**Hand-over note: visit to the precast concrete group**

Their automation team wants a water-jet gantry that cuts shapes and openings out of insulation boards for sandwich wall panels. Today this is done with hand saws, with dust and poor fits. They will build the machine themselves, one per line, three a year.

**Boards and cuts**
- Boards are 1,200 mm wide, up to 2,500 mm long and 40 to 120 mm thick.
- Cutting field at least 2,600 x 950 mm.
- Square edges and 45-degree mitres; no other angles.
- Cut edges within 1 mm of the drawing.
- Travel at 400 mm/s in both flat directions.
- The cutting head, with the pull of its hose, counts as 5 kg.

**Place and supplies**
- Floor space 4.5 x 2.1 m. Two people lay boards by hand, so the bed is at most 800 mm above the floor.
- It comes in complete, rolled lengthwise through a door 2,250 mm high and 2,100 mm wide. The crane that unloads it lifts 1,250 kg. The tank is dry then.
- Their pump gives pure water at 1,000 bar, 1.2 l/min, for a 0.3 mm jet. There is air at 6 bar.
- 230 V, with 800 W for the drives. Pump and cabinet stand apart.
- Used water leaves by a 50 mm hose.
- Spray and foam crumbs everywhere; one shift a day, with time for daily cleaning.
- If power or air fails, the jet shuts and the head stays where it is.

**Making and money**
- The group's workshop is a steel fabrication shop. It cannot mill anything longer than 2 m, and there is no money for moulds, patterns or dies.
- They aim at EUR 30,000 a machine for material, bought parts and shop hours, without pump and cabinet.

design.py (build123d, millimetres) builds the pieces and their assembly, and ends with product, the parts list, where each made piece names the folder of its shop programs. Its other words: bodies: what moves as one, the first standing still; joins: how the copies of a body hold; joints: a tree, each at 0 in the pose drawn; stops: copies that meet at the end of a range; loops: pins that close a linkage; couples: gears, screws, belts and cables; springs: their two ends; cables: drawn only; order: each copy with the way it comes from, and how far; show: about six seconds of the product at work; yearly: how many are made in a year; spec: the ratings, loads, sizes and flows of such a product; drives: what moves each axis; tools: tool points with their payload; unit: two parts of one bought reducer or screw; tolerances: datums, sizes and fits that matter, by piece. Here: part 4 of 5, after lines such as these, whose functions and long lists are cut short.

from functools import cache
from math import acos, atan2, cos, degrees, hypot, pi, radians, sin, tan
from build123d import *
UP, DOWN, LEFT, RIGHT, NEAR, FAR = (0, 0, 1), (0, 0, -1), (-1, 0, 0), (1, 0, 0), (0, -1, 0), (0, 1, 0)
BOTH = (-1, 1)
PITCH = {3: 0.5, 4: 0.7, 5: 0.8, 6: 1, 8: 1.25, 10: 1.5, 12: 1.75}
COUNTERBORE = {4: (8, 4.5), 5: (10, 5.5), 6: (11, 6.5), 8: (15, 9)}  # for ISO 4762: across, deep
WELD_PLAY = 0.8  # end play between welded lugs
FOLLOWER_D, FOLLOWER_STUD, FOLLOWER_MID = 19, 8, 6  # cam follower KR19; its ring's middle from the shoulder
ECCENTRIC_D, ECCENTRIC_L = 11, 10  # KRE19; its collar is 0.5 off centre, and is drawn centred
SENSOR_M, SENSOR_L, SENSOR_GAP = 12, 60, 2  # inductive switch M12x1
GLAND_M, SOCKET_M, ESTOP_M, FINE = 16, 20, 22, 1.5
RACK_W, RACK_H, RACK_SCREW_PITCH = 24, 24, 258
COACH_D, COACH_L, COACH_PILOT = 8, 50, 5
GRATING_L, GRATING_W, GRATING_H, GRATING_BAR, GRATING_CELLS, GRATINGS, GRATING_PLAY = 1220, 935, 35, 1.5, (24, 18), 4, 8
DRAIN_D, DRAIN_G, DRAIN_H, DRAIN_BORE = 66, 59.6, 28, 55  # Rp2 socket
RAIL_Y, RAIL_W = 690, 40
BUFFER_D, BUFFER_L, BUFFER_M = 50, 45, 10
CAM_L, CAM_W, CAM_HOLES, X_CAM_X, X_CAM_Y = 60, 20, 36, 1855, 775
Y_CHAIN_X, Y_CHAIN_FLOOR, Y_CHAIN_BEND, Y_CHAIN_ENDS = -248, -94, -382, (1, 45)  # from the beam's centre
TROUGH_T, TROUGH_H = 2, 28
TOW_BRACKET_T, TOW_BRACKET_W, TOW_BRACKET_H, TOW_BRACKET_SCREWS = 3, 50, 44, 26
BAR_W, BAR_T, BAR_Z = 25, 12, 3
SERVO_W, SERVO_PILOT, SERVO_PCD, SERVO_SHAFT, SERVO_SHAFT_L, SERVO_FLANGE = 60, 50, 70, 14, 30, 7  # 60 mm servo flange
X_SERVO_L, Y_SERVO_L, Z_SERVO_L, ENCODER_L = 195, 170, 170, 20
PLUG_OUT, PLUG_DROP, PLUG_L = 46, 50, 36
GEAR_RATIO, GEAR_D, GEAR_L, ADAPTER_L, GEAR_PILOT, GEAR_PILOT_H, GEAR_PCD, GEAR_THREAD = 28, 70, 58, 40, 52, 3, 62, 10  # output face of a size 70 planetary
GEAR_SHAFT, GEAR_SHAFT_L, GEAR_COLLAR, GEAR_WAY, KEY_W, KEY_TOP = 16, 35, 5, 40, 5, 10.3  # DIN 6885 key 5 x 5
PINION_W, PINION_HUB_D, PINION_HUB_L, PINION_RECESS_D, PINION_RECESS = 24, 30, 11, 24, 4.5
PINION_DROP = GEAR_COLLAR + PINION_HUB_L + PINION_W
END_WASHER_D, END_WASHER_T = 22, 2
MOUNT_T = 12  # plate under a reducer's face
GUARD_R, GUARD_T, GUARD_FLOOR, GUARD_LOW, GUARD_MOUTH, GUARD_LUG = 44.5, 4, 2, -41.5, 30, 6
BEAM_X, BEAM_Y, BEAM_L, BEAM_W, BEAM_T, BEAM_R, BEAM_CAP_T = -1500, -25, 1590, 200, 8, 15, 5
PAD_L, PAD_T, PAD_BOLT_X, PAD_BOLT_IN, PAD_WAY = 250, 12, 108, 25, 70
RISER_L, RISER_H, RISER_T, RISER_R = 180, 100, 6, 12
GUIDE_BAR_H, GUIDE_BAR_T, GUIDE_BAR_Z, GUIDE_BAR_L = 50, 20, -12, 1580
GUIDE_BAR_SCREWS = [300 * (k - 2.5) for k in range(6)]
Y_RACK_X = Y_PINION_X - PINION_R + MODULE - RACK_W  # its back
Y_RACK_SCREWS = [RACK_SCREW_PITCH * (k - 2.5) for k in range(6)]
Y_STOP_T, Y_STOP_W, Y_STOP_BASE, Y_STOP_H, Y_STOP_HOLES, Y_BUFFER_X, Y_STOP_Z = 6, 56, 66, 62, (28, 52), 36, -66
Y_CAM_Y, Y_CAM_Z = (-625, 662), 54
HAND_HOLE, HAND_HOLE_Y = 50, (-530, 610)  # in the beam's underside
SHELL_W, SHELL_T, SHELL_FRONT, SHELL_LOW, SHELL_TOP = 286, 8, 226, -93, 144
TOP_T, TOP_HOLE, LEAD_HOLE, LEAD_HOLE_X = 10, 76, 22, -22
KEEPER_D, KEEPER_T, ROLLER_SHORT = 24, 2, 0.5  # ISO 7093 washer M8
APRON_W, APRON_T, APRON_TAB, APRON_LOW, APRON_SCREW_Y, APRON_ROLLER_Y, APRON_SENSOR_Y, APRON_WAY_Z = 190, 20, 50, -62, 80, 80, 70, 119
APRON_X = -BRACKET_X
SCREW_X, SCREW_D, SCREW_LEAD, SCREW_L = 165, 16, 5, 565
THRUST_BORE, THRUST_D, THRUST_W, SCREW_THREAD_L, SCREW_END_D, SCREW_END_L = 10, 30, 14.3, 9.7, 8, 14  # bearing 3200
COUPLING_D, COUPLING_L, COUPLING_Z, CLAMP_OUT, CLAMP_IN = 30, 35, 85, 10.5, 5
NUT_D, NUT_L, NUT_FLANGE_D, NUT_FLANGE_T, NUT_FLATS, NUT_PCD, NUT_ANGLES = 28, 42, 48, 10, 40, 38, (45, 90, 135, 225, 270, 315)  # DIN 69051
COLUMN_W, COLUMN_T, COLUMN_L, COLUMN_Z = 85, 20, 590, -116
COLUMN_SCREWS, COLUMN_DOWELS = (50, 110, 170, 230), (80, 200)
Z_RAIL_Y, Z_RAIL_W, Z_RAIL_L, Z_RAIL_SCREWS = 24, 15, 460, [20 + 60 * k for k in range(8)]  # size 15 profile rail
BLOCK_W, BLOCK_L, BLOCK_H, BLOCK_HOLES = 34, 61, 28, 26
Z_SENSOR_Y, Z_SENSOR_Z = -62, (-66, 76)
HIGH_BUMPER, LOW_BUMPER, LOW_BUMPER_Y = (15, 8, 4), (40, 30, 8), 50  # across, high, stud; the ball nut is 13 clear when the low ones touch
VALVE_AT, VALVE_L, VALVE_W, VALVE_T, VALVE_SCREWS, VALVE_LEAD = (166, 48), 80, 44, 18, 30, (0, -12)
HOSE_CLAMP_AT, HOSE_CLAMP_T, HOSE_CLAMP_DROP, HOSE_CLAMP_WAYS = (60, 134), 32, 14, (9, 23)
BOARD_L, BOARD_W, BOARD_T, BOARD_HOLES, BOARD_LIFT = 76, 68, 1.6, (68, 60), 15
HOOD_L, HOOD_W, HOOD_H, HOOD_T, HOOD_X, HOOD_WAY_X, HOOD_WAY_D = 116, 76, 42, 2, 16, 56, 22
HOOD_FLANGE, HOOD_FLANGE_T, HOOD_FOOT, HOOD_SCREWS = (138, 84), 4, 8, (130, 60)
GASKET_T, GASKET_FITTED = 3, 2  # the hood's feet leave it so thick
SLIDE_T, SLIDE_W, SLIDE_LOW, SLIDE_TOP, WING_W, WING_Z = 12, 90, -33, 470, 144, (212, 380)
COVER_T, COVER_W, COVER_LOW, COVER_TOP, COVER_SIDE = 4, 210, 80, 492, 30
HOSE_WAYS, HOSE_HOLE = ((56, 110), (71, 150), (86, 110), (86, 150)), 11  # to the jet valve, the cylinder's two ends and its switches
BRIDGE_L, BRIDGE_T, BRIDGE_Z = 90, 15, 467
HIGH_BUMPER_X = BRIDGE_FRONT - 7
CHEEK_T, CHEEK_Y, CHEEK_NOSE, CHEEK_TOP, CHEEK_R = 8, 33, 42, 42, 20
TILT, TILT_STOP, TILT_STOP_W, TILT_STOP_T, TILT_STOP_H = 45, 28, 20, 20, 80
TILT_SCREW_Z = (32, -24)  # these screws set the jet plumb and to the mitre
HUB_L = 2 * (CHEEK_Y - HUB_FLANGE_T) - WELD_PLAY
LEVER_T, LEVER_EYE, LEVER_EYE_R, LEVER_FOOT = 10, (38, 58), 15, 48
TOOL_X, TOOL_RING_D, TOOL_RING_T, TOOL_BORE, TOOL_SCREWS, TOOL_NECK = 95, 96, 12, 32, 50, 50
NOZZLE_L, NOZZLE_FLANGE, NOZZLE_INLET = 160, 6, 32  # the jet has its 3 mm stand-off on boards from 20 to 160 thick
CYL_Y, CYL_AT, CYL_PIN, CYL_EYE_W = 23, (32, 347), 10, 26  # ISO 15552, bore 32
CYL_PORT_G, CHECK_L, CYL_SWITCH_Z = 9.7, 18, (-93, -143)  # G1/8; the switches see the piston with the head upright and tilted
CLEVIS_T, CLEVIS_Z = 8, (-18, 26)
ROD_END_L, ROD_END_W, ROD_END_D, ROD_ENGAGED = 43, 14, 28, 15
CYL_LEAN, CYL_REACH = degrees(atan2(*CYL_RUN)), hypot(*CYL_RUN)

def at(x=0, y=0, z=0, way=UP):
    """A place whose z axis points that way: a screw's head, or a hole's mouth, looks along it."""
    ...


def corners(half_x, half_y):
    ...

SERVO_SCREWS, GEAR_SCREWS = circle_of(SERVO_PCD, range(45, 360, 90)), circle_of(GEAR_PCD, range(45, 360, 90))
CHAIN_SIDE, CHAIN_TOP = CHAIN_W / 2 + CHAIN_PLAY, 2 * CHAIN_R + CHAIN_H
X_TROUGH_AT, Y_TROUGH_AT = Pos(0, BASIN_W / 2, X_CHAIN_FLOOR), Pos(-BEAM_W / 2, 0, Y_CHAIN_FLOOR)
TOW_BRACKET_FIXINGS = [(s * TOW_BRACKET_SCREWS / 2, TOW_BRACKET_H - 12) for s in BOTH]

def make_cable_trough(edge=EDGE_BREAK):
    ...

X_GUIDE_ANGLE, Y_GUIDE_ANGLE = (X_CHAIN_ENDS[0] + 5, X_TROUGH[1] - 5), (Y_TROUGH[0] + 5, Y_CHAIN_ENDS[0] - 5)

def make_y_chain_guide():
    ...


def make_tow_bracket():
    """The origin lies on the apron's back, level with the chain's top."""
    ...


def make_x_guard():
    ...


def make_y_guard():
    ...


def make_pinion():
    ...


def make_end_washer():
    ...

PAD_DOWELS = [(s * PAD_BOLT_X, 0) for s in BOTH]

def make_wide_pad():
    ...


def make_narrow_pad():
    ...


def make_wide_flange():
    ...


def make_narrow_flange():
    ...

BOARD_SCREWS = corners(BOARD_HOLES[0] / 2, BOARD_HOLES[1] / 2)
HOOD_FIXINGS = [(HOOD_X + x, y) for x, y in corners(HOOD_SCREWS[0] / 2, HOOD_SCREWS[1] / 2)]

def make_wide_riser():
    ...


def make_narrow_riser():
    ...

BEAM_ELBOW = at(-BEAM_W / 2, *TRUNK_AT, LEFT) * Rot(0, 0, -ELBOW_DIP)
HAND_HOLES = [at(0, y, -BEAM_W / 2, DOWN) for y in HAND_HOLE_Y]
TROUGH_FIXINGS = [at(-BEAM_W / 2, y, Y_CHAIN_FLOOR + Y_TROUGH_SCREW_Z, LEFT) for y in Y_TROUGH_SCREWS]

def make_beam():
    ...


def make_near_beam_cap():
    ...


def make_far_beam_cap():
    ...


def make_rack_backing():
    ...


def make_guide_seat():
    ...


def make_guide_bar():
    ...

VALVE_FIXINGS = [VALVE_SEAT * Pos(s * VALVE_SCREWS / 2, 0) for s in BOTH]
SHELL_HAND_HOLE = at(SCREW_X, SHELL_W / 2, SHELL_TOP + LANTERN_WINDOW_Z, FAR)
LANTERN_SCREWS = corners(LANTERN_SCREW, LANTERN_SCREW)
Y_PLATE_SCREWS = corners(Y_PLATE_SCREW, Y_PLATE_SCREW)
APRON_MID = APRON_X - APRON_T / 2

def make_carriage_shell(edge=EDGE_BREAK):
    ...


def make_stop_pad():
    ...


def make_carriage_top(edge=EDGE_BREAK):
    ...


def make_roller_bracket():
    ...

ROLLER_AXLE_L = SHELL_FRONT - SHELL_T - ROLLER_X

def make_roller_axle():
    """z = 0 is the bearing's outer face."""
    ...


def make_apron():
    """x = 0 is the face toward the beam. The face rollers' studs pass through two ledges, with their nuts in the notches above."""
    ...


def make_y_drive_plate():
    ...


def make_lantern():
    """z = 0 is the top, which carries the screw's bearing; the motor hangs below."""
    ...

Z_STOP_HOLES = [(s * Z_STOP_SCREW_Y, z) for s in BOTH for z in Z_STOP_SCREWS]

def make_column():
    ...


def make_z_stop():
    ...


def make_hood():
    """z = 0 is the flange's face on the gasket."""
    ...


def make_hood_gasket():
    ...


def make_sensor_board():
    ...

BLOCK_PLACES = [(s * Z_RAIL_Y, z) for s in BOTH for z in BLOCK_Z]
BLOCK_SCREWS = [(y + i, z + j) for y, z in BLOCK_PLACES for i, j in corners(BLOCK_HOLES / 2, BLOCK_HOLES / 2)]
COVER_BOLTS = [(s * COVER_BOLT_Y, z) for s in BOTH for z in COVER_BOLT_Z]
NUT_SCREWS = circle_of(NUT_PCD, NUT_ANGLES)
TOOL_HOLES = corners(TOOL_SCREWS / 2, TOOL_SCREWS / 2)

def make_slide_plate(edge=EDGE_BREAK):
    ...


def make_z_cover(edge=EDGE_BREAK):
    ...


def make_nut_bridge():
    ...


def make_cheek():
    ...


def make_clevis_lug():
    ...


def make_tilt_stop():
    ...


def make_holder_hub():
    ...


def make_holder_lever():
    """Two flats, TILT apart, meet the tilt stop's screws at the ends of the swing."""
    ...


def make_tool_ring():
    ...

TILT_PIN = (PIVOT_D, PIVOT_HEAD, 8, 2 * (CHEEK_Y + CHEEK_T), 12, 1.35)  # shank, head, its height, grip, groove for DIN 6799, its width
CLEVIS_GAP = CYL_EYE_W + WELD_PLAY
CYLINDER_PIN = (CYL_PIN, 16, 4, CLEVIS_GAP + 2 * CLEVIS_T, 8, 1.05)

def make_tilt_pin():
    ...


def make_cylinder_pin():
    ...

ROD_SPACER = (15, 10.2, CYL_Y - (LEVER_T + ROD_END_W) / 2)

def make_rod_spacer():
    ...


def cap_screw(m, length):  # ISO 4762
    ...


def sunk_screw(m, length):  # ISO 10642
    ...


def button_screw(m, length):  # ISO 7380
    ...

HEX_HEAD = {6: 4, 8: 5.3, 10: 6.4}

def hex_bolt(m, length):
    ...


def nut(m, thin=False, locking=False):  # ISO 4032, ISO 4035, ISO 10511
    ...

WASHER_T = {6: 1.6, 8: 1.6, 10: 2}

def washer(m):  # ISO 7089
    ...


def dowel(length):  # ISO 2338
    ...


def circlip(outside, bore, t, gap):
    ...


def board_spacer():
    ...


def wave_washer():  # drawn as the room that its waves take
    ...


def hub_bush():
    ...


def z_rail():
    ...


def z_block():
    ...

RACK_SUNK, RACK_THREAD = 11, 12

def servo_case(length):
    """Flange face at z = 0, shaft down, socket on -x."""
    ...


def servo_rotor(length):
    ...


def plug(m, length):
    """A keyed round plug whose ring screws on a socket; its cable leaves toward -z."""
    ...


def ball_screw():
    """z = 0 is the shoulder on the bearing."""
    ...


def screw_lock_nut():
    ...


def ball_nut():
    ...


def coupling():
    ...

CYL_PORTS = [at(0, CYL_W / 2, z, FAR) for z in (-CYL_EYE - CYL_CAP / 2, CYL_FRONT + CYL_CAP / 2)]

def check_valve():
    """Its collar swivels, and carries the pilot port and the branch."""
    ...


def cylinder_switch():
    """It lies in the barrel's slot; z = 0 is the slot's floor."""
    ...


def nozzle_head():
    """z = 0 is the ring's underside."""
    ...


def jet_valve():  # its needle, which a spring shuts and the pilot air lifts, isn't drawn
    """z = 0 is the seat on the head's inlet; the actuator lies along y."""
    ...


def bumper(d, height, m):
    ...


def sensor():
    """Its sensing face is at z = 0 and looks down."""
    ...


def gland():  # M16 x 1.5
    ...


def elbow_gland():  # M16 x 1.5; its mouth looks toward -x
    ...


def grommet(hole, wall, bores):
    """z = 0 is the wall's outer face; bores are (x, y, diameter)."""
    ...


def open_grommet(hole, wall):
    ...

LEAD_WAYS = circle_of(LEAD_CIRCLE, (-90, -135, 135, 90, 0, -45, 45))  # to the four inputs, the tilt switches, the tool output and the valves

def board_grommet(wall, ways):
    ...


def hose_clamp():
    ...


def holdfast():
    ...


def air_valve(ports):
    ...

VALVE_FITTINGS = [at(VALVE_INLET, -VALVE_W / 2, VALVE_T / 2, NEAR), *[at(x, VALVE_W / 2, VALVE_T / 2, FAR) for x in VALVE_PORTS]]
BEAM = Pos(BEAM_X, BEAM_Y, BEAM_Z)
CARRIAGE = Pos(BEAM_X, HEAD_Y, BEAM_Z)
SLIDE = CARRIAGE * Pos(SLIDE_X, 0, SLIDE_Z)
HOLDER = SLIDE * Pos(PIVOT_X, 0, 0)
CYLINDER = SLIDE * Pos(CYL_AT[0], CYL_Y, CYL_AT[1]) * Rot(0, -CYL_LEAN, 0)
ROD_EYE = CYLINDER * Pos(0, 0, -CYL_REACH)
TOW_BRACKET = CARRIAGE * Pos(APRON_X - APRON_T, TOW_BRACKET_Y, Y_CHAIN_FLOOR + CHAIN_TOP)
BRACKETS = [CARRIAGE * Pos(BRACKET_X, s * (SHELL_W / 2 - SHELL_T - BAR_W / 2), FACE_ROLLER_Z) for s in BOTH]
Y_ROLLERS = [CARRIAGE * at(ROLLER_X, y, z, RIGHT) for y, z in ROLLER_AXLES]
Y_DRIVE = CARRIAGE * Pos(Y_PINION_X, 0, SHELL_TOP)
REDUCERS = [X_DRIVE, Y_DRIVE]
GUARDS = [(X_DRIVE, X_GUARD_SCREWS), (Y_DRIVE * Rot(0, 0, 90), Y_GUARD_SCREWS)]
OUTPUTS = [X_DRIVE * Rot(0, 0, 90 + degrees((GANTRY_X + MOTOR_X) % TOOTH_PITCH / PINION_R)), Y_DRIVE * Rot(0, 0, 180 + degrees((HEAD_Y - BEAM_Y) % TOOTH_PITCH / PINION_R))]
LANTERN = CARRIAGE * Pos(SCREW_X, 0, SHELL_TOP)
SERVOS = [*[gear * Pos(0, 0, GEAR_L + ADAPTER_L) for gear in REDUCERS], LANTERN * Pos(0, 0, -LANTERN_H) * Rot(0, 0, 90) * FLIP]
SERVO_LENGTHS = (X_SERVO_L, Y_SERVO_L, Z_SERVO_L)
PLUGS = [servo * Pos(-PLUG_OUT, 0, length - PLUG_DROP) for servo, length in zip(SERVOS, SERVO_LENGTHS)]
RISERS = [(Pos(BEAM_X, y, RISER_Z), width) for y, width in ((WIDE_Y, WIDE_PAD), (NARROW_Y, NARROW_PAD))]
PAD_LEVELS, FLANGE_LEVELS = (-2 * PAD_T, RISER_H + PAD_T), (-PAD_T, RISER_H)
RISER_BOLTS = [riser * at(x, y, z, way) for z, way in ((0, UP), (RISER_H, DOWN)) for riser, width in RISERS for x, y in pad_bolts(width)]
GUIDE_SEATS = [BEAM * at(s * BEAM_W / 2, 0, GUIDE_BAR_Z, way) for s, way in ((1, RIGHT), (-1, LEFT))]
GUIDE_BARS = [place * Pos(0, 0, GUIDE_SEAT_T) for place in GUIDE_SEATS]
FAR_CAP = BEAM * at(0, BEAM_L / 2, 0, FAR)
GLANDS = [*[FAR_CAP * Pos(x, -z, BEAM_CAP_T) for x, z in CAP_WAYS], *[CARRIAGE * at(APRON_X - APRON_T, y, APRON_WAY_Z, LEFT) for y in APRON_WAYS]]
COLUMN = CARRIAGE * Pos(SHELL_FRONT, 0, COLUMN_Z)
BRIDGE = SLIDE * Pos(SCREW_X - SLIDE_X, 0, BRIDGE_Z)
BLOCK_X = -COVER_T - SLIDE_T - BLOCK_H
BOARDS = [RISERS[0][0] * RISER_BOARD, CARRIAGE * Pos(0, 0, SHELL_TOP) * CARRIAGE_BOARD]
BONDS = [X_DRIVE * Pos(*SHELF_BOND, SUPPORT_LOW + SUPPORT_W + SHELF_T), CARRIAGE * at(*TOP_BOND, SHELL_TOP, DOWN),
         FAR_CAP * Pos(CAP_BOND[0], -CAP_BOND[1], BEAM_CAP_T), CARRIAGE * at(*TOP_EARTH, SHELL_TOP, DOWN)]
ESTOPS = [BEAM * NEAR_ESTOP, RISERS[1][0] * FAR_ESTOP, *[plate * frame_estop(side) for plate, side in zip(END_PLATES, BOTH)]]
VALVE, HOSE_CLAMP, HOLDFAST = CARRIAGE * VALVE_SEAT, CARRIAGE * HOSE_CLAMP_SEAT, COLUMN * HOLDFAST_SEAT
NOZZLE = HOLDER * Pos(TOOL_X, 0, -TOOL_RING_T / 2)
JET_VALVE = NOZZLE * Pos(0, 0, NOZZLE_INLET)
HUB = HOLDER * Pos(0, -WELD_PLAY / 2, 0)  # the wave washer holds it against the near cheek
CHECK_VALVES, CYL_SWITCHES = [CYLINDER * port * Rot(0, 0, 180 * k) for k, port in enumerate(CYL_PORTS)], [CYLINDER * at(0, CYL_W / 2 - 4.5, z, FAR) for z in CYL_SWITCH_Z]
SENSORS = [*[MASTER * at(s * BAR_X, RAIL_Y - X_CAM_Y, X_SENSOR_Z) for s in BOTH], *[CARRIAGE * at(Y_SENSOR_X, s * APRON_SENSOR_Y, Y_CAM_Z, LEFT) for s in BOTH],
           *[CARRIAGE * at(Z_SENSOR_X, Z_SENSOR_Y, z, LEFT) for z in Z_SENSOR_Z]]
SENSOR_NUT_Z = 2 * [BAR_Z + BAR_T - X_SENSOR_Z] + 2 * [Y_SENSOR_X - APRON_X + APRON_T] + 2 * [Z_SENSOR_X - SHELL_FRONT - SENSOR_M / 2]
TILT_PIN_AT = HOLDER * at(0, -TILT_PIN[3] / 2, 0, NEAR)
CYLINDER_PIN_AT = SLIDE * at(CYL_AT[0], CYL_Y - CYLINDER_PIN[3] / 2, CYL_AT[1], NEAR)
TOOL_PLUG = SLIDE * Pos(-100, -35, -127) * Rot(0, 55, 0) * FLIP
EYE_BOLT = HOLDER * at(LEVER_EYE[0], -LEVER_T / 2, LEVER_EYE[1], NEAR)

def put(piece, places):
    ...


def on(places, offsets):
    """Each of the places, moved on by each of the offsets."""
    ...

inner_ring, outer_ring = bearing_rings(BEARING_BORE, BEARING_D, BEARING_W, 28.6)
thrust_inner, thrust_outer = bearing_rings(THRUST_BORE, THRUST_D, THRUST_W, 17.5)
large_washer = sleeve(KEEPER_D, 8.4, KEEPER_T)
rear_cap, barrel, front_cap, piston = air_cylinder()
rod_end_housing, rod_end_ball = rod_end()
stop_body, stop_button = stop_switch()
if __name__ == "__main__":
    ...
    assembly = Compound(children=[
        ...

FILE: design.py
        *put(cap_screw(5, 12), on(REDUCERS, [at(x, y, COUNTERBORE[5][1] - MOUNT_T, DOWN) for x, y in GEAR_SCREWS])),  # Reducer screw
        *put(make_pinion(), on(OUTPUTS, [(0, 0, -PINION_DROP)])),  # Pinion
        *put(make_end_washer(), on(OUTPUTS, [at(0, 0, PINION_RECESS - PINION_DROP, DOWN)])),  # End washer
        *put(button_screw(5, 12), on(OUTPUTS, [at(0, 0, PINION_RECESS - PINION_DROP - END_WASHER_T, DOWN)])),  # Pinion screw

        GUARDS[0][0] * make_x_guard(),  # X guard-1
        GUARDS[1][0] * make_y_guard(),  # Y guard-1
        *put(cap_screw(4, 12), [guard * at(x, y, -MOUNT_T - GUARD_LUG, DOWN) for guard, screws in GUARDS for x, y in screws]),  # Guard screw
        SERVOS[0] * servo_case(X_SERVO_L),  # X stator-1
        SERVOS[0] * servo_rotor(X_SERVO_L),  # X rotor-1
        SERVOS[1] * servo_case(Y_SERVO_L),  # Y stator-1
        SERVOS[1] * servo_rotor(Y_SERVO_L),  # Y rotor-1
        SERVOS[2] * servo_case(Z_SERVO_L),  # Z stator-1
        SERVOS[2] * servo_rotor(Z_SERVO_L),  # Z rotor-1
        *put(cap_screw(5, 16), on(SERVOS, [(x, y, SERVO_FLANGE) for x, y in SERVO_SCREWS])),  # Motor screw
        *put(plug(15, PLUG_L), PLUGS),  # Motor plug
        *put(button_screw(5, 8), BONDS),  # Bonding screw
        *put(make_wide_pad(), [RISERS[0][0] * Pos(0, 0, z) for z in PAD_LEVELS]),  # Wide pad
        *put(make_narrow_pad(), [RISERS[1][0] * Pos(0, 0, z) for z in PAD_LEVELS]),  # Narrow pad
        *put(make_wide_flange(), [RISERS[0][0] * Pos(0, 0, z) for z in FLANGE_LEVELS]),  # Wide flange
        *put(make_narrow_flange(), [RISERS[1][0] * Pos(0, 0, z) for z in FLANGE_LEVELS]),  # Narrow flange
        RISERS[0][0] * make_wide_riser(),  # Wide riser-1
        RISERS[1][0] * make_narrow_riser(),  # Narrow riser-1
        *put(dowel(20), [riser * Pos(x, y, z - 10) for z in (-PAD_T, RISER_H + PAD_T) for riser, _ in RISERS for x, y in PAD_DOWELS]),  # Riser dowel
        *put(washer(10), RISER_BOLTS),  # Riser washer
        *put(hex_bolt(10, 25), on(RISER_BOLTS, [(0, 0, WASHER_T[10])])),  # Riser bolt
        BEAM * make_beam(),  # Beam-1
        BEAM * at(0, -BEAM_L / 2, 0, NEAR) * make_near_beam_cap(),  # Near beam cap-1
        FAR_CAP * make_far_beam_cap(),  # Far beam cap-1
        BEAM * Pos(Y_RACK_X, 0, BEAM_W / 2) * make_rack_backing(),  # Rack backing-1
        *put(make_guide_seat(), GUIDE_SEATS),  # Guide seat
        *put(make_guide_bar(), GUIDE_BARS),  # Guide bar
        *put(sunk_screw(8, 35), on(GUIDE_BARS, [(x, 0, GUIDE_BAR_T) for x in GUIDE_BAR_SCREWS])),  # Guide bar screw
        BEAM * Y_TROUGH_AT * make_cable_trough(),  # Cable trough-1
        BEAM * Pos(Y_CHAIN_X + CHAIN_SIDE, sum(Y_GUIDE_ANGLE) / 2, Y_CHAIN_FLOOR) * Rot(0, 0, -90) * make_y_chain_guide(),  # Y chain guide-1
        *put(button_screw(6, 10), [BEAM * fixing * Pos(0, 0, TROUGH_T) for fixing in TROUGH_FIXINGS]),  # Trough screw
        *put(gland(), GLANDS),  # Gland
        BEAM * BEAM_ELBOW * elbow_gland(),  # Elbow gland-1
        *put(grommet(HAND_HOLE, BEAM_T, []), [*on([BEAM], HAND_HOLES), CARRIAGE * SHELL_HAND_HOLE]),  # Blind grommet
        CARRIAGE * make_carriage_shell(),  # Carriage shell-1
        CARRIAGE * Pos(BEAM_W / 2 + Y_BUFFER_X, SHELL_W / 2, Y_STOP_Z) * make_stop_pad(),  # Stop pad-1
        CARRIAGE * Pos(0, 0, SHELL_TOP) * make_carriage_top(),  # Carriage top-1
        *put(make_roller_bracket(), BRACKETS),  # Roller bracket
        *put(make_roller_axle(), Y_ROLLERS),  # Roller axle
        *put(inner_ring, Y_ROLLERS),  # Y roller inner
        *put(outer_ring, Y_ROLLERS),  # Y roller outer
        *put(large_washer, on(Y_ROLLERS, [(0, 0, -KEEPER_T)])),  # Keeper washer
        *put(button_screw(8, 16), on(Y_ROLLERS, [at(0, 0, -KEEPER_T, DOWN)])),  # Keeper screw
        *put(washer(10), on(Y_ROLLERS, [(0, 0, ROLLER_AXLE_L + SHELL_T)])),  # Roller washer
        *put(hex_bolt(10, 25), on(Y_ROLLERS, [(0, 0, ROLLER_AXLE_L + SHELL_T + WASHER_T[10])])),  # Roller bolt
        CARRIAGE * Pos(APRON_X, 0, 0) * make_apron(),  # Apron-1
        *put(button_screw(8, 25), [CARRIAGE * Pos(APRON_MID, s * APRON_SCREW_Y, SHELL_TOP + TOP_T) for s in BOTH]),  # Apron screw
        TOW_BRACKET * make_tow_bracket(),  # Tow bracket-1
        *put(hex_bolt(6, 16), [TOW_BRACKET * at(-TOW_BRACKET_T, y, z, LEFT) for y, z in TOW_BRACKET_FIXINGS]),  # Tow bracket screw
        Y_DRIVE * make_y_drive_plate(),  # Y drive plate-1
        *put(button_screw(8, 20), [Y_DRIVE * Pos(x, y, TOP_T) for x, y in Y_PLATE_SCREWS]),  # Y plate screw
        LANTERN * make_lantern(),  # Lantern-1
        *put(washer(6), [LANTERN * Pos(x, y, TOP_T) for x, y in LANTERN_SCREWS]),  # Lantern washer
        *put(hex_bolt(6, 20), [LANTERN * Pos(x, y, TOP_T + WASHER_T[6]) for x, y in LANTERN_SCREWS]),  # Lantern screw
        LANTERN * Pos(0, 0, -THRUST_W) * thrust_inner,  # Screw bearing inner-1
        LANTERN * Pos(0, 0, -THRUST_W) * thrust_outer,  # Screw bearing outer-1
        LANTERN * ball_screw(),  # Ball screw-1
        LANTERN * at(0, 0, -THRUST_W, DOWN) * screw_lock_nut(),  # Screw lock nut-1
        CARRIAGE * Pos(SCREW_X, 0, COUPLING_Z) * coupling(),  # Coupling-1
        BRIDGE * Pos(0, 0, BRIDGE_T) * ball_nut(),  # Ball nut-1
        *put(cap_screw(5, 20), [BRIDGE * Pos(x, y, BRIDGE_T + NUT_FLANGE_T) for x, y in NUT_SCREWS]),  # Ball nut screw
        COLUMN * make_column(),  # Column-1
        *put(dowel(20), [COLUMN * at(-SHELL_T, 0, z, RIGHT) for z in COLUMN_DOWELS]),  # Column dowel
        *put(cap_screw(8, 20), [COLUMN * at(COLUMN_T - COUNTERBORE[8][1], 0, z, RIGHT) for z in COLUMN_SCREWS]),  # Column screw
        COLUMN * Pos(0, 0, COLUMN_L) * make_z_stop(),  # Z stop-1
        *put(cap_screw(8, 25), [COLUMN * at(COLUMN_T - COUNTERBORE[8][1], y, z, RIGHT) for y, z in Z_STOP_HOLES]),  # Z stop screw
        *put(z_rail(), [COLUMN * Pos(COLUMN_T, s * Z_RAIL_Y, 0) for s in BOTH]),  # Z rail
        *put(cap_screw(4, 20), [COLUMN * at(COLUMN_T + Z_RAIL_W - 5.3, s * Z_RAIL_Y, z, RIGHT) for s in BOTH for z in Z_RAIL_SCREWS]),  # Z rail screw
        *put(z_block(), [SLIDE * Pos(BLOCK_X, y, z) for y, z in BLOCK_PLACES]),  # Z block
        *put(bumper(*LOW_BUMPER), [LANTERN * Pos(0, s * LOW_BUMPER_Y, TOP_T) for s in BOTH]),  # Low bumper
        BRIDGE * Pos(HIGH_BUMPER_X, 0, BRIDGE_T) * bumper(*HIGH_BUMPER),  # High bumper-1
        SLIDE * Pos(-COVER_T, 0, 0) * make_slide_plate(),  # Slide plate-1
        *put(cap_screw(4, 12), [SLIDE * at(-COVER_T - COUNTERBORE[4][1], y, z, RIGHT) for y, z in BLOCK_SCREWS]),  # Block screw
        SLIDE * make_z_cover(),  # Z cover-1
        *put(hex_bolt(8, 16), [SLIDE * at(0, y, z, RIGHT) for y, z in COVER_BOLTS]),  # Cover bolt
        SLIDE * at(-COVER_T - SLIDE_T, 0, 0, LEFT) * hex_bolt(8, 30),  # Tongue bolt-1
        BRIDGE * make_nut_bridge(),  # Nut bridge-1
        *put(make_cheek(), [HOLDER * Pos(0, s * (CHEEK_Y + CHEEK_T / 2), 0) for s in BOTH]),  # Cheek
        *put(make_clevis_lug(), [SLIDE * Pos(CYL_AT[0], CYL_Y + s * (CLEVIS_GAP + CLEVIS_T) / 2, CYL_AT[1]) for s in BOTH]),  # Clevis lug
        SLIDE * make_tilt_stop(),  # Tilt stop-1
        *put(nut(8, thin=True), [SLIDE * at(TILT_STOP_T, 0, z, RIGHT) for z in TILT_SCREW_Z]),  # Tilt screw nut
        *put(hex_bolt(8, 20), [HOLDER * at(-TILT_STOP - HEX_HEAD[8], 0, z, RIGHT) for z in TILT_SCREW_Z]),  # Tilt screw
        HUB * at(way=FAR) * make_holder_hub(),  # Holder hub-1
        HOLDER * make_holder_lever(),  # Holder lever-1
        HOLDER * Pos(TOOL_X, 0, 0) * make_tool_ring(),  # Tool ring-1
        *put(hub_bush(), [HUB * at(0, s * HUB_L / 2, 0, way) for s, way in ((-1, NEAR), (1, FAR))]),  # Hub bush
        HOLDER * at(0, CHEEK_Y, 0, NEAR) * wave_washer(),  # Wave washer-1
        TILT_PIN_AT * make_tilt_pin(),  # Tilt pin-1
        TILT_PIN_AT * Pos(0, 0, -TILT_PIN[3] - WELD_PLAY - 1.3) * circlip(23, 12, 1.3, 10.3),  # Tilt pin clip-1
        CYLINDER_PIN_AT * make_cylinder_pin(),  # Cylinder pin-1
        CYLINDER_PIN_AT * Pos(0, 0, -CYLINDER_PIN[3] - WELD_PLAY - 1) * circlip(16, 8, 1, 6.5),  # Cylinder pin clip-1
        CYLINDER * rear_cap,  # Cylinder rear cap-1
        CYLINDER * barrel,  # Cylinder barrel-1
        CYLINDER * front_cap,  # Cylinder front cap-1
        CYLINDER * piston,  # Piston rod-1
        *put(check_valve(), CHECK_VALVES),  # Check valve
        *put(cylinder_switch(), CYL_SWITCHES),  # Cylinder switch
        ROD_EYE * Pos(0, 0, ROD_END_L) * nut(10, thin=True),  # Rod lock nut-1
        ROD_EYE * rod_end_housing,  # Rod end-1
        ROD_EYE * rod_end_ball,  # Rod end ball-1
        EYE_BOLT * at(0, 0, -LEVER_T, DOWN) * make_rod_spacer(),  # Rod spacer-1
        EYE_BOLT * cap_screw(10, 50),  # Eye bolt-1
        EYE_BOLT * at(0, 0, -LEVER_T - ROD_SPACER[2] - ROD_END_W, DOWN) * nut(10, locking=True),  # Eye nut-1
        NOZZLE * nozzle_head(),  # Nozzle head-1
        JET_VALVE * jet_valve(),  # Jet valve-1
        *put(button_screw(6, 16), [NOZZLE * at(x, y, -NOZZLE_FLANGE, DOWN) for x, y in TOOL_HOLES]),  # Nozzle screw
        *put(sensor(), SENSORS),  # Limit switch
        *put(nut(SENSOR_M, thin=True), [place * Pos(0, 0, z) for place, z in zip(SENSORS, SENSOR_NUT_Z)]),  # Switch nut
        *put(board_spacer(), on(BOARDS, BOARD_SCREWS)),  # Board spacer
        *put(make_sensor_board(), on(BOARDS, [(0, 0, BOARD_LIFT)])),  # Sensor board
        *put(cap_screw(3, 6), on(BOARDS, [(x, y, BOARD_LIFT + BOARD_T) for x, y in BOARD_SCREWS])),  # Board screw
        *put(make_hood_gasket(), on(BOARDS, [(HOOD_X, 0, 0)])),  # Hood gasket
        *put(make_hood(), on(BOARDS, [(HOOD_X, 0, GASKET_FITTED)])),  # Hood
        *put(cap_screw(3, 12), on(BOARDS, [(x, y, GASKET_FITTED + HOOD_FLANGE_T) for x, y in HOOD_FIXINGS])),  # Hood screw
        *put(stop_body, ESTOPS),  # Stop switch
        *put(stop_button, ESTOPS),  # Stop button
        BOARDS[0] * Pos(HOOD_WAY_X, 0) * board_grommet(RISER_T, LEAD_WAYS[2:4]),  # Riser grommet-1
        BOARDS[1] * Pos(HOOD_WAY_X, 0) * board_grommet(TOP_T, LEAD_WAYS),  # Shell grommet-1
        CARRIAGE * Pos(LEAD_HOLE_X, 0, SHELL_TOP + TOP_T) * open_grommet(LEAD_HOLE, TOP_T),  # Top grommet-1
        *put(open_grommet(HOSE_HOLE, COVER_T), [SLIDE * at(0, y, z, RIGHT) for y, z in HOSE_WAYS]),  # Hose grommet
        HOLDFAST * holdfast(),  # Holdfast-1
        TOOL_PLUG * plug(11, PLUG_L),  # Tool plug-1
        VALVE * air_valve(VALVE_FITTINGS),  # Tilt valve-1
        *put(cap_screw(4, 25), [CARRIAGE * fixing * Pos(0, 0, VALVE_T) for fixing in VALVE_FIXINGS]),  # Valve screw
        HOSE_CLAMP * hose_clamp(),  # Hose clamp-1
        HOSE_CLAMP * Pos(0, HOSE_CLAMP_DROP, HOSE_CLAMP_T) * cap_screw(5, 40),  # Hose clamp screw-1
    ])


# ---- The product
BLUE, YELLOW, BRIGHT, DARK, BLACK = "#0d47b0 paint", "#ecc512 paint", "steel", "blackened steel", "black paint"
S235, C45, FREE, STAINLESS, ALUMINIUM = "mild steel S235", "steel C45", "free-cutting steel 11SMnPb30", "stainless steel 304", "aluminium 6061-T6"


def thread(male, d, z0, z1, pitch=None, place=Pos()):
    return {"male": male, "d": d, "pitch": pitch or PITCH[d], "from": point(place, 0, 0, z0), "to": point(place, 0, 0, z1)}


def point(place, x=0, y=0, z=0):
    return [round(v, 3) for v in (place * Pos(x, y, z)).position]


def heading(place, way=UP):
    return [round(b - a, 3) for a, b in zip(point(place), point(place, *way))]


def copies(name, first, last=None):
    """copies("Rib", 2) are the first two ribs, copies("Rib", 2, 2) is the second."""
    return [f"{name}-{k}" for k in (range(first, last + 1) if last else range(1, first + 1))]


def made(material, finish, *names, **more):
    return {name: {"folder": name.lower().replace(" ", "_"), "material": material, "finish": finish, **more} for name in names}


def standard(size, *names, **more):
    return {name: {"bought": size, **more} for name in names}


def unit(title, name, finish, grams, *threads, material="steel", **more):
    return {name: {"bought": title, "finish": finish, "material": material, "grams": grams, **({"threads": list(threads)} if threads else {}), **more}}


REDUCER = f"planetary gearbox size 70 with reinforced output bearings and clamp hub, {GEAR_RATIO}:1, 44 N m, 1700 N radial"
SERVO = {"X": "high-inertia AC servo motor 60 mm 230 V 400 W 1.27 N m with thermal protector, absolute encoder and 24 V brake", "Y": "AC servo motor 60 mm 230 V 200 W 0.64 N m with thermal protector, absolute encoder and 24 V brake",
         "Z": "AC servo motor 60 mm 230 V 200 W 0.64 N m with thermal protector, absolute encoder and 24 V brake"}
BALL_SCREW, PROFILE_RAIL = "ball screw 16 x 5 with flanged nut", "profile rail size 15 with two sealed blocks"
AIR_CYLINDER, ROD_END = "air cylinder ISO 15552, 32 x 80, with rear eye, flow controls and two 24 V position switches", "stainless rod end M10x1.25"
CAM_FOLLOWER, FACE_ROLLER = "cam follower KRE19 with eccentric collar and a hexagon socket at each end, sealed", "cam follower KR19, sealed"
SCREW_BEARING, STOP_SWITCH = "double-row ball bearing 3200-2RS", "one-piece emergency stop switch M22x1.5, two NC contacts, 24 V"
DRAIN_VALVE, CHAIN = "ball valve R2 with lever and 50 mm hose tail", "energy chain 77 x 25, R75, opening bars"
ROD_TIP = ROD_END_L - ROD_ENGAGED - CYL_REACH
A2 = {"finish": "stainless steel", "material": STAINLESS}

PIECES = {
    **made("spruce", "spruce", "Skid bearer", "Skid runner"),
    **made(S235, BLUE, "Rib", "Tank floor", "Floor joist", "Side wall", "Left end plate", "Right end plate", "Ledge", "Socket lug", "Socket panel", "Tray bracket", "X stop",
           "Stop gusset", "Chain tray", "X chain guide"),
    **made(C45, BRIGHT, "Master rail", "Wheel", "Master axle", "Idler axle", "Roller axle"),
    **made(STAINLESS, "stainless steel", "Guide shaft", "Tilt pin", "Cylinder pin"),
    **made(C45, DARK, "Guide bar", "Hook", "Rear hook"),
    **made(C45, "dark grey steel", "Idler rail"),
    **made(S235, DARK, "Switch cam", "Drive support"),
    **made(S235, "zinc steel", "Column", "Z stop"),
    **made(S235, YELLOW, "Y stop", "Master housing", "Idler housing", "Idler back plate", "Master bulkhead", "Idler bulkhead", "Roller bar", "Tie bar", "Master end cover", "Idler end cover",
           "Blind cap", "Clamp cap", "Drive shelf", "Wide pad", "Narrow pad", "Wide flange", "Narrow flange", "Wide riser", "Narrow riser", "Beam", "Near beam cap", "Far beam cap",
           "Rack backing", "Cable trough", "Carriage shell", "Carriage top", "Roller bracket", "Z cover", "Nut bridge", "Cheek", "Clevis lug", "Tilt stop", "Holder hub",
           "Holder lever", "Tool ring", "Hatch cover", "Y chain guide", "Tow arm", "Tow bracket", "Guide seat", "Stop pad"),
    **made(FREE, "zinc steel", "Axle spacer", "Spring seat", "End washer", "Rod spacer"),
    **made(ALUMINIUM, "aluminium", "Drive plate", "Y drive plate", "Lantern"),
    **made(ALUMINIUM, YELLOW, "Apron", "Slide plate"),
    **made("case-hardening steel 16MnCr5", DARK, "Pinion"),
    **made("spring steel", "spring steel", "Mesh spring"),
    **made("felt", "dark grey felt", "Wiper"),
    **made("foam", "black foam", "Hood gasket"),
    **made("PA12", YELLOW, "Hood"),
    **made("PA12", BLACK, "X guard", "Y guard"),
    **made("FR4", "green", "Sensor board"),
    **standard("ISO4017 M6x16", "Tray screw", "Chain tray screw", "Tow bracket screw"),
    **standard("ISO4017 M6x20", "Panel screw", "Lantern screw"),
    **standard("ISO4017 M8x16", "Cover bolt", finish=YELLOW),
    **standard("ISO4017 M8x20", "Support screw"),
    **standard("ISO4017 M8x20", "Tilt screw", finish=DARK),
    **standard("ISO4017 M8x30", "Tongue bolt", "X stop bolt"),
    **standard("ISO4017 M10x25", "Axle bolt", "Riser bolt", "Roller bolt"),
    **standard("ISO10642 M5x16", "Hook screw"),
    **standard("ISO10642 M6x16", "Cap screw", finish=YELLOW),
    **standard("ISO10642 M6x20", "Link screw"),
    **standard("ISO10642 M6x30", "Y cam screw"),
    **standard("ISO10642 M6x35", "X cam screw"),
    **standard("ISO10642 M8x35", "Guide bar screw", finish="zinc steel"),
    **standard("ISO10642 M10x60", "Rail bolt"),
    **standard("ISO7380 M5x8", "Bonding screw"),
    **standard("ISO7380 M5x10", "End screw", "Hatch screw", finish=YELLOW),
    **standard("ISO7380 M5x12", "Pinion screw"),
    **standard("ISO7380 M6x10", "Trough screw"),
    **standard("ISO7380 M6x16", "Nozzle screw", **A2),
    **standard("ISO7380 M8x16", "Keeper screw", "Y stop screw"),
    **standard("ISO7380 M8x20", "Y plate screw"),
    **standard("ISO7380 M8x25", "Apron screw"),
    **standard("ISO7380 M10x20", "Earth screw", finish=BLUE),
    **standard("ISO4762 M3x6", "Board screw", **A2),
    **standard("ISO4762 M3x12", "Hood screw", **A2),
    **standard("ISO4762 M4x12", "Block screw", "Guard screw"),
    **standard("ISO4762 M4x20", "Z rail screw"),
    **standard("ISO4762 M4x25", "Valve screw", **A2),
    **standard("ISO4762 M4x30", "Dump valve screw"),
    **standard("ISO4762 M5x12", "Reducer screw"),
    **standard("ISO4762 M5x16", "Motor screw"),
    **standard("ISO4762 M5x20", "Ball nut screw"),
    **standard("ISO4762 M5x40", "Hose clamp screw", **A2),
    **standard("ISO4762 M6x20", "Rack screw", finish="zinc steel"),
    **standard("ISO4762 M6x35", "Y rack screw"),
    **standard("ISO4762 M8x20", "Column screw"),
    **standard("ISO4762 M8x25", "Z stop screw", finish=DARK),
    **standard("ISO4762 M10x50", "Eye bolt", finish=DARK),
    **standard("ISO4032 M8", "Face roller nut", "Guide nut"),
    **standard("ISO4032 M10", "Earth nut"),
    **standard("ISO4035 M8", "Guide lock nut", "Follower nut"),
    **standard("ISO4035 M8", "Tilt screw nut", finish=DARK),
    **standard("ISO4035 M10x1.25", "Rod lock nut"),
    **standard("ISO4035 M12x1", "Switch nut"),
    **standard("ISO10511 M4", "Dump valve nut"),
    **standard("ISO7040 M6", "Tray nut", "Panel nut", "X cam nut", "Chain tray nut", "Link nut"),
    **standard("ISO7040 M8", "X stop nut", "Support nut"),
    **standard("ISO7040 M10", "Rail nut", "Buffer nut", "Eye nut"),
    **standard("ISO7089 M6", "Lantern washer"),
    **standard("ISO7089 M8", "Follower washer", "Support washer"),
    **standard("ISO7089 M10", "Riser washer", "Roller washer"),
    **standard("ISO2338 8x20", "Riser dowel", "Column dowel"),
    **standard("DIN6799 12", "Tilt pin clip"),
    **standard("DIN6799 8", "Cylinder pin clip"),
    **standard("BEARING 6204", "Wheel bearing inner", "Wheel bearing outer", "Y roller inner", "Y roller outer"),
    **standard("GLAND M16", "Gland", finish="black plastic"),
    **unit("elbow cable gland M16x1.5", "Elbow gland", "black plastic", 14, thread(True, GLAND_M, 0, -8, FINE), material="PA6"),
    **unit("wire nail 4.2 x 120", "Skid nail", BRIGHT, 13),
    **unit("coach screw DIN 571 8 x 50", "Coach screw", "zinc steel", 21, thread(True, COACH_D, 0, -COACH_L, -3.6)),
    **unit("weld socket Rp2", "Drain socket", BLUE, 140, thread(False, DRAIN_G, 0, DRAIN_H, 2.309), material=S235),
    **unit(DRAIN_VALVE, "Drain valve", "grey plastic", 620, thread(True, DRAIN_G, 0, -20, 2.309), material="PVC"),  # taper threads on PTFE tape, drawn straight
    **unit(DRAIN_VALVE, "Drain lever", "red plastic", 230, material="PVC"),
    **unit("overflow strainer R2 with 50 mm hose tail", "Overflow", "grey plastic", 260, thread(True, DRAIN_G, 0, -20, 2.309), material="PVC"),
    **unit("pressed grating 1220 x 935 x 35, mesh 50, hot-dip galvanised", "Grating", "dark grey steel", 18800, material=S235),
    **unit(f"{CHAIN}, 44 links", "X chain", "black plastic", 1900, material="PA6-GF30"),
    **unit(f"{CHAIN}, 23 links", "Y chain", "black plastic", 1000, material="PA6-GF30"),
    **unit("end link with strain relief comb, for a 77 x 25 chain", "End link", "black plastic", 50, material="PA6-GF30"),
    **unit("float switch M16x1.5 with sealing washer, 24 V", "Float switch", "dark blue plastic", 40, thread(True, GLAND_M, 0, -12, FINE), material="PP"),
    **unit("hybrid motor socket M23, 630 V 15 A", "Motor socket", "nickel", 70, thread(True, SOCKET_M, 0, -12, FINE), material="brass"),
    **unit("signal socket M17, 12 poles", "Signal socket", "nickel", 50, thread(True, SOCKET_M, 0, -12, FINE), material="brass"),
    **unit("bulkhead air coupling M20x1.5, 10 bar", "Air coupling", "nickel", 60, thread(True, SOCKET_M, 0, -12, FINE), material="brass"),
    **unit("bulkhead water coupling M20x1.5, 1000 bar", "Water coupling", "stainless steel", 70, thread(True, SOCKET_M, 0, -12, FINE), material="stainless steel 316"),
    **unit("hybrid motor plug M15, keyed, 630 V 9 A", "Motor plug", "black plastic", 35, thread(False, 15, 0, 8, 1), material="PA6"),
    **unit("rack module 2, 24 x 24 x 3770, C45, with counterbored slots", "X rack", "dark grey steel", 15400),
    **unit("rack module 2, 24 x 24 x 1583, C45, tapped from its back", "Y rack", "dark grey steel", 6500, *[thread(False, 6, 0, -RACK_THREAD, place=at(x, 0, RACK_H / 2, FAR)) for x in Y_RACK_SCREWS]),
    **unit("parabolic buffer 50 x 45 with M10 stud", "Buffer", "black rubber", 90, thread(True, BUFFER_M, 0, -22), material="rubber NR"),
    **unit("bumper 40 x 30 with M8 stud, 70 Shore A", "Low bumper", "black rubber", 55, thread(True, LOW_BUMPER[2], 0, -8), material="rubber NR"),
    **unit("bumper 15 x 8 with M4 stud", "High bumper", "black rubber", 4, thread(True, HIGH_BUMPER[2], 0, -8), material="rubber NR"),
    **unit("circlip DIN 472, 47", "Wheel circlip", DARK, 7, material="spring steel", flexible=True),
    **unit("wave washer 16.5 x 26 x 0.3, 2 high when free", "Wave washer", "stainless steel", 1, material="stainless spring steel 301", flexible=True),
    **unit("large washer ISO 7093 M8", "Keeper washer", "zinc steel", 6),
    **unit("large washer ISO 7093 M8", "Coach washer", "zinc steel", 6),
    **unit("sealing grommet for 3 leads, for a 22 mm hole in 6 mm", "Riser grommet", "black rubber", 2, material="rubber EPDM"),
    **unit("sealing grommet for 8 leads, for a 22 mm hole in 10 mm", "Shell grommet", "black rubber", 2, material="rubber EPDM"),
    **unit("rubber grommet for a 22 mm hole in 10 mm", "Top grommet", "black rubber", 3, material="rubber EPDM"),
    **unit("rubber grommet for an 11 mm hole in 4 mm", "Hose grommet", "black rubber", 1, material="rubber EPDM"),
    **unit("blind grommet for a 50 mm hole in 8 mm", "Blind grommet", "black rubber", 12, material="rubber EPDM"),
    **unit("twin hose clamp for 6 and 10 mm", "Hose clamp", "black plastic", 16, material="PP"),
    **unit("strain relief for a 3 mm lead, with M5 stud", "Holdfast", "black plastic", 8, thread(True, 5, 0, -6), material="PA6"),
    **unit("cable plug M12, keyed, IP67 with its screw cap, on the spare 24 V output", "Tool plug", "black plastic", 20, material="PA6"),

    **unit(CAM_FOLLOWER, "Follower stud", BRIGHT, 21, thread(True, FOLLOWER_STUD, -ECCENTRIC_L, -20)),
    **unit(CAM_FOLLOWER, "Follower ring", BRIGHT, 13),
    **unit(FACE_ROLLER, "Face roller stud", BRIGHT, 18, thread(True, FOLLOWER_STUD, -10, -20)),
    **unit(FACE_ROLLER, "Face roller ring", BRIGHT, 13),
    **unit("sintered bronze bush 10 x 14 x 16", "Guide bush", "bronze", 8, material="sintered bronze"),
    **unit("flanged sintered bronze bush 16 x 20 x 18", "Hub bush", "bronze", 17, material="sintered bronze"),
    **unit(REDUCER, "Reducer housing", BLACK, 1050, *[thread(False, 5, 0, GEAR_THREAD, place=Pos(x, y)) for x, y in GEAR_SCREWS]),
    **unit(REDUCER, "Reducer adapter", "aluminium", 240, *[thread(False, 5, 0, -12, place=Pos(x, y, GEAR_L + ADAPTER_L)) for x, y in SERVO_SCREWS], material="aluminium"),
    **unit(REDUCER, "Reducer input", BRIGHT, 80),
    **unit(REDUCER, "Reducer output", BRIGHT, 450, thread(False, 5, -GEAR_SHAFT_L, 12.5 - GEAR_SHAFT_L)),
    **{k: v for axis, length, grams in zip("XYZ", SERVO_LENGTHS, (1700, 1400, 1400)) for k, v in {
        **unit(SERVO[axis], f"{axis} stator", BLACK, grams, thread(True, 15, 0, 8, 1, Pos(-PLUG_OUT, 0, length - PLUG_DROP))),
        **unit(SERVO[axis], f"{axis} rotor", BRIGHT, grams // 3)}.items()},
    **unit(SCREW_BEARING, "Screw bearing inner", BRIGHT, 15),
    **unit(SCREW_BEARING, "Screw bearing outer", BRIGHT, 36),
    **unit(BALL_SCREW, "Ball screw", DARK, 830, thread(True, THRUST_BORE, -THRUST_W, -THRUST_W - SCREW_THREAD_L, 1)),
    **unit(BALL_SCREW, "Ball nut", BRIGHT, 190),
    **unit("lock nut RN10, M10x1, with set screw", "Screw lock nut", DARK, 10, thread(False, THRUST_BORE, 0, 8, 1)),
    **unit("clamp coupling 30 x 35, bores 8 and 14, 7 N m", "Coupling", "aluminium", 50, material="aluminium"),
    **unit(PROFILE_RAIL, "Z rail", BRIGHT, 670),
    **unit(PROFILE_RAIL, "Z block", BRIGHT, 180, *[thread(False, 4, 0, -6, place=at(BLOCK_H, y, z, RIGHT)) for y, z in corners(BLOCK_HOLES / 2, BLOCK_HOLES / 2)]),
    **unit(AIR_CYLINDER, "Cylinder rear cap", "#77736a paint", 170, thread(False, CYL_PORT_G, 0, -9, 0.907, CYL_PORTS[0]), material="aluminium"),
    **unit(AIR_CYLINDER, "Cylinder barrel", "aluminium", 280, material="aluminium"),
    **unit(AIR_CYLINDER, "Cylinder front cap", "#77736a paint", 140, thread(False, CYL_PORT_G, 0, -9, 0.907, CYL_PORTS[1]), material="aluminium"),
    **unit(AIR_CYLINDER, "Piston rod", "chrome", 210, thread(True, 10, ROD_TIP, ROD_TIP + 22, 1.25)),
    **unit(AIR_CYLINDER, "Cylinder switch", "black plastic", 4, material="PA6"),
    **unit("pilot-operated check valve G1/8 with manual release, and push-in pilot port and inlet branch for 4 mm tube", "Check valve", "nickel", 25, thread(True, CYL_PORT_G, 0, -6, 0.907), material="brass"),
    **unit(ROD_END, "Rod end", "stainless steel", 60, thread(False, 10, ROD_END_L, ROD_END_L - 20, 1.25), material="stainless steel 304"),
    **unit(ROD_END, "Rod end ball", "stainless steel", 16, material="stainless steel 420"),
    **unit("pure-water cutting head, 1000 bar, 0.3 mm jewel", "Nozzle head", "stainless steel", 520, thread(True, 14, NOZZLE_INLET, NOZZLE_INLET - 11, FINE), material="stainless steel 316"),
    **unit("on/off needle valve, 1000 bar, normally closed, opened by 6 bar air", "Jet valve", "stainless steel", 380, thread(False, 14, 0, -11, FINE), material="stainless steel 316"),
    **unit("inductive switch M12x1, 4 mm on all metals, 24 V PNP", "Limit switch", "nickel", 30, thread(True, SENSOR_M, 1, SENSOR_L - 3, 1), material="brass"),
    **unit("hexagon spacer M3 x 15, male and female", "Board spacer", "brass", 3, thread(True, 3, 0, -5), thread(False, 3, BOARD_LIFT, 2), material="brass"),
    **unit(STOP_SWITCH, "Stop switch", "yellow plastic", 45, thread(True, ESTOP_M, 0, -12, FINE), material="PA6"),
    **unit(STOP_SWITCH, "Stop button", "red plastic", 15, material="PA6"),
    **unit("valve terminal 24 V 1 W a coil, IP65: one 5/3 with exhaust centre, one 3/2, silencers", "Tilt valve", "aluminium", 160, material="aluminium"),
    **unit("3/2 soft-start and dump valve 24 V 2 W, exhausts when off", "Dump valve", "aluminium", 150, material="aluminium"),
}
PIECES["Roller bar"]["threads"] = [thread(False, SENSOR_M, -BAR_T / 2, BAR_T / 2, 1, Pos(0, RAIL_Y - X_CAM_Y))]
PIECES["Apron"]["threads"] = [thread(False, SENSOR_M, 0, -APRON_T, 1, at(0, s * APRON_SENSOR_Y, Y_CAM_Z, RIGHT)) for s in BOTH]
PIECES["Carriage shell"]["threads"] = [thread(False, SENSOR_M, 0, -SHELL_T, 1, at(SHELL_FRONT, Z_SENSOR_Y, z, RIGHT)) for z in Z_SENSOR_Z]

# Fillet welds, MAG; the tank's seams are closed all round.
WELDS = [
    *[(a, b) for a in ("Tank floor-1", *copies("Side wall", 2)) for b in (*copies("Rib", 2), "Left end plate-1", "Right end plate-1")],
    *[("Tank floor-1", b) for b in (*copies("Side wall", 2), *copies("Floor joist", 3))],
    *[("Left end plate-1", b) for b in (*copies("Drain socket", 2), *copies("Stop gusset", 4))], *[("Right end plate-1", b) for b in copies("Stop gusset", 5, 8)],
    *[(f"Stop gusset-{k}", f"Side wall-{side}") for k, side in ((3, 1), (4, 2), (7, 2), (8, 1))],
    ("Chain tray-1", "X chain guide-1"), ("Cable trough-1", "Y chain guide-1"), ("Idler back plate-1", "Tow arm-1"),
    *zip(copies("Ledge", 2), copies("Side wall", 2)), ("Socket lug-1", "Right end plate-1"),
    *[("Master housing-1", b) for b in (*copies("Master bulkhead", 2), *copies("Roller bar", 2), "Drive shelf-1", "Wide pad-1")],
    *[(a, b) for a in ("Idler housing-1", "Idler back plate-1") for b in (*copies("Idler bulkhead", 2), *copies("Tie bar", 2))],
    ("Idler housing-1", "Idler back plate-1"), ("Idler housing-1", "Narrow pad-1"),
    *[(f"{size} riser-1", b) for size in ("Wide", "Narrow") for b in copies(f"{size} flange", 2)],
    *[("Beam-1", b) for b in ("Wide pad-2", "Narrow pad-2", "Near beam cap-1", "Far beam cap-1", "Rack backing-1", *copies("Guide seat", 2))],
    *[("Carriage shell-1", b) for b in ("Carriage top-1", "Stop pad-1", *copies("Roller bracket", 2))],
    *[("Z cover-1", b) for b in ("Nut bridge-1", "Tilt stop-1", *copies("Cheek", 2), *copies("Clevis lug", 2))],
    ("Holder hub-1", "Holder lever-1"), ("Tool ring-1", "Holder lever-1"), ("Tool ring-1", "Holder hub-1"),
]
PRESSED = [
    *[(f"Wheel bearing outer-{k}", f"Wheel-{(k + 1) // 2}") for k in range(1, 9)],
    *[(bush, "Drive plate-1") for bush in copies("Guide bush", 4)], *[(bush, "Holder hub-1") for bush in copies("Hub bush", 2)],
    *zip(copies("Riser dowel", 8), 2 * ["Wide pad-1"] + 2 * ["Narrow pad-1"] + 2 * ["Wide pad-2"] + 2 * ["Narrow pad-2"]),
    *[(pin, "Column-1") for pin in copies("Column dowel", 2)],
]
CLAMPED = [("Reducer input-1", "X rotor-1"), ("Reducer input-2", "Y rotor-1"), ("Coupling-1", "Z rotor-1"), ("Coupling-1", "Ball screw-1")]
RESTING = list(zip(copies("Grating", GRATINGS), ["Tank floor-1", *copies("Grating", GRATINGS)]))
SNAPPED = [("Riser grommet-1", "Wide riser-1"), ("Shell grommet-1", "Carriage top-1")]

BODIES = {
    "frame": ["Tank floor-1"],
    "gantry": ["Master housing-1", "Idler housing-1", "Idler back plate-1", "Hook-1", "Rear hook-1", "Drive shelf-1", "Drive support-1", "Wide riser-1", "Narrow riser-1", "Beam-1", "Near beam cap-1",
               "Far beam cap-1", "Rack backing-1", "Y rack-1", "Cable trough-1", "Hood-1", "Sensor board-1", "Riser grommet-1", "Hatch cover-1", "Elbow gland-1", "Bonding screw-1",
               "Bonding screw-3", "Hood gasket-1", "Tow arm-1", "Y chain guide-1",
               *[c for name, count in {
                   "Master bulkhead": 2, "Idler bulkhead": 2, "Roller bar": 2, "Tie bar": 2, "Wiper": 4, "Hook screw": 4, "Master end cover": 2, "Idler end cover": 2, "End screw": 12,
                   "Wheel bearing inner": 8, "Master axle": 2, "Idler axle": 2, "Axle spacer": 4, "Blind cap": 4, "Clamp cap": 4, "Cap screw": 24, "Axle bolt": 4, "Follower stud": 4,
                   "Follower washer": 4, "Follower nut": 4, "Hatch screw": 4, "Y cam screw": 4, "Support washer": 2, "Support screw": 2, "Support nut": 2,
                   "Guide shaft": 2, "Guide nut": 2, "Guide lock nut": 2, "Mesh spring": 2, "Spring seat": 2, "Wide pad": 2, "Narrow pad": 2,
                   "Wide flange": 2, "Narrow flange": 2, "Riser dowel": 8, "Riser washer": 16, "Riser bolt": 16, "Guide bar": 2, "Guide bar screw": 12, "Trough screw": 6, "Gland": 2,
                   "Guide seat": 2, "Y rack screw": 6, "Blind grommet": 2,
                   "Y stop": 2, "Y stop screw": 4, "Limit switch": 2, "Switch nut": 2, "Board spacer": 4, "Board screw": 4, "Hood screw": 4, "Stop switch": 2, "Stop button": 2}.items()
                 for c in copies(name, count)],
               *copies("End link", 2, 3), *copies("Link screw", 3, 6), *copies("Link nut", 3, 6), *copies("Buffer", 5, 6), *copies("Buffer nut", 5, 6), *copies("Switch cam", 3, 4)],
    "x drive": ["Drive plate-1", *copies("Guide bush", 4), "Reducer housing-1", "Reducer adapter-1", *copies("Reducer screw", 4), "X stator-1", *copies("Motor screw", 4), "Motor plug-1",
                "X guard-1", *copies("Guard screw", 2)],
    **{f"{axis} pinion": [f"Reducer output-{k}", f"Pinion-{k}", f"End washer-{k}", f"Pinion screw-{k}"] for k, axis in enumerate("xy", 1)},
    **{f"{axis} rotor": [f"{axis.upper()} rotor-1", f"Reducer input-{k}"] for k, axis in enumerate("xy", 1)},
    "carriage": ["Carriage shell-1", "Carriage top-1", "Apron-1", "Y drive plate-1", "Reducer housing-2", "Reducer adapter-2", "Y stator-1", "Z stator-1", "Lantern-1",
                 "Screw bearing outer-1", "Column-1", "Z stop-1", "Hood-2", "Sensor board-2", "Tilt valve-1", "Shell grommet-1", "Top grommet-1", "Bonding screw-2", "Y guard-1", *copies("Guard screw", 3, 4),
                 "Bonding screw-4", "Hood gasket-2", "Stop pad-1", "Blind grommet-3", "Hose clamp-1", "Hose clamp screw-1", "Holdfast-1", "Tool plug-1", "Tow bracket-1", "End link-4",
                 *[c for name, count in {
                     "Roller bracket": 2, "Roller axle": 4, "Y roller inner": 4, "Keeper washer": 4, "Keeper screw": 4, "Roller washer": 4, "Roller bolt": 4, "Apron screw": 2, "Y plate screw": 4,
                     "Face roller stud": 4, "Face roller nut": 4, "Lantern washer": 4, "Tow bracket screw": 2,
                     "Lantern screw": 4, "Column dowel": 2, "Column screw": 4, "Z stop screw": 4, "Z rail": 2, "Z rail screw": 16, "Low bumper": 2, "Valve screw": 2}.items()
                   for c in copies(name, count)],
                 *copies("Follower stud", 5, 6), *copies("Follower washer", 5, 6), *copies("Follower nut", 5, 6), *copies("Reducer screw", 5, 8), *copies("Motor screw", 5, 12), *copies("Motor plug", 2, 3),
                 *copies("Link screw", 7, 8), *copies("Link nut", 7, 8),
                 *copies("Gland", 3, 5), *copies("Limit switch", 3, 6), *copies("Switch nut", 3, 6), *copies("Board spacer", 5, 8), *copies("Board screw", 5, 8), *copies("Hood screw", 5, 8)],
    "z screw": ["Ball screw-1", "Screw bearing inner-1", "Screw lock nut-1", "Coupling-1", "Z rotor-1"],
    "slide": ["Slide plate-1", *copies("Z block", 4), *copies("Block screw", 16), "Z cover-1", *copies("Cover bolt", 4), "Tongue bolt-1", "Nut bridge-1", "Ball nut-1",
              *copies("Ball nut screw", 6), "High bumper-1", *copies("Cheek", 2), *copies("Clevis lug", 2), "Tilt stop-1", "Tilt pin-1", "Tilt pin clip-1", "Cylinder pin-1", "Cylinder pin clip-1",
              *copies("Hose grommet", 4), *copies("Tilt screw", 2), *copies("Tilt screw nut", 2)],
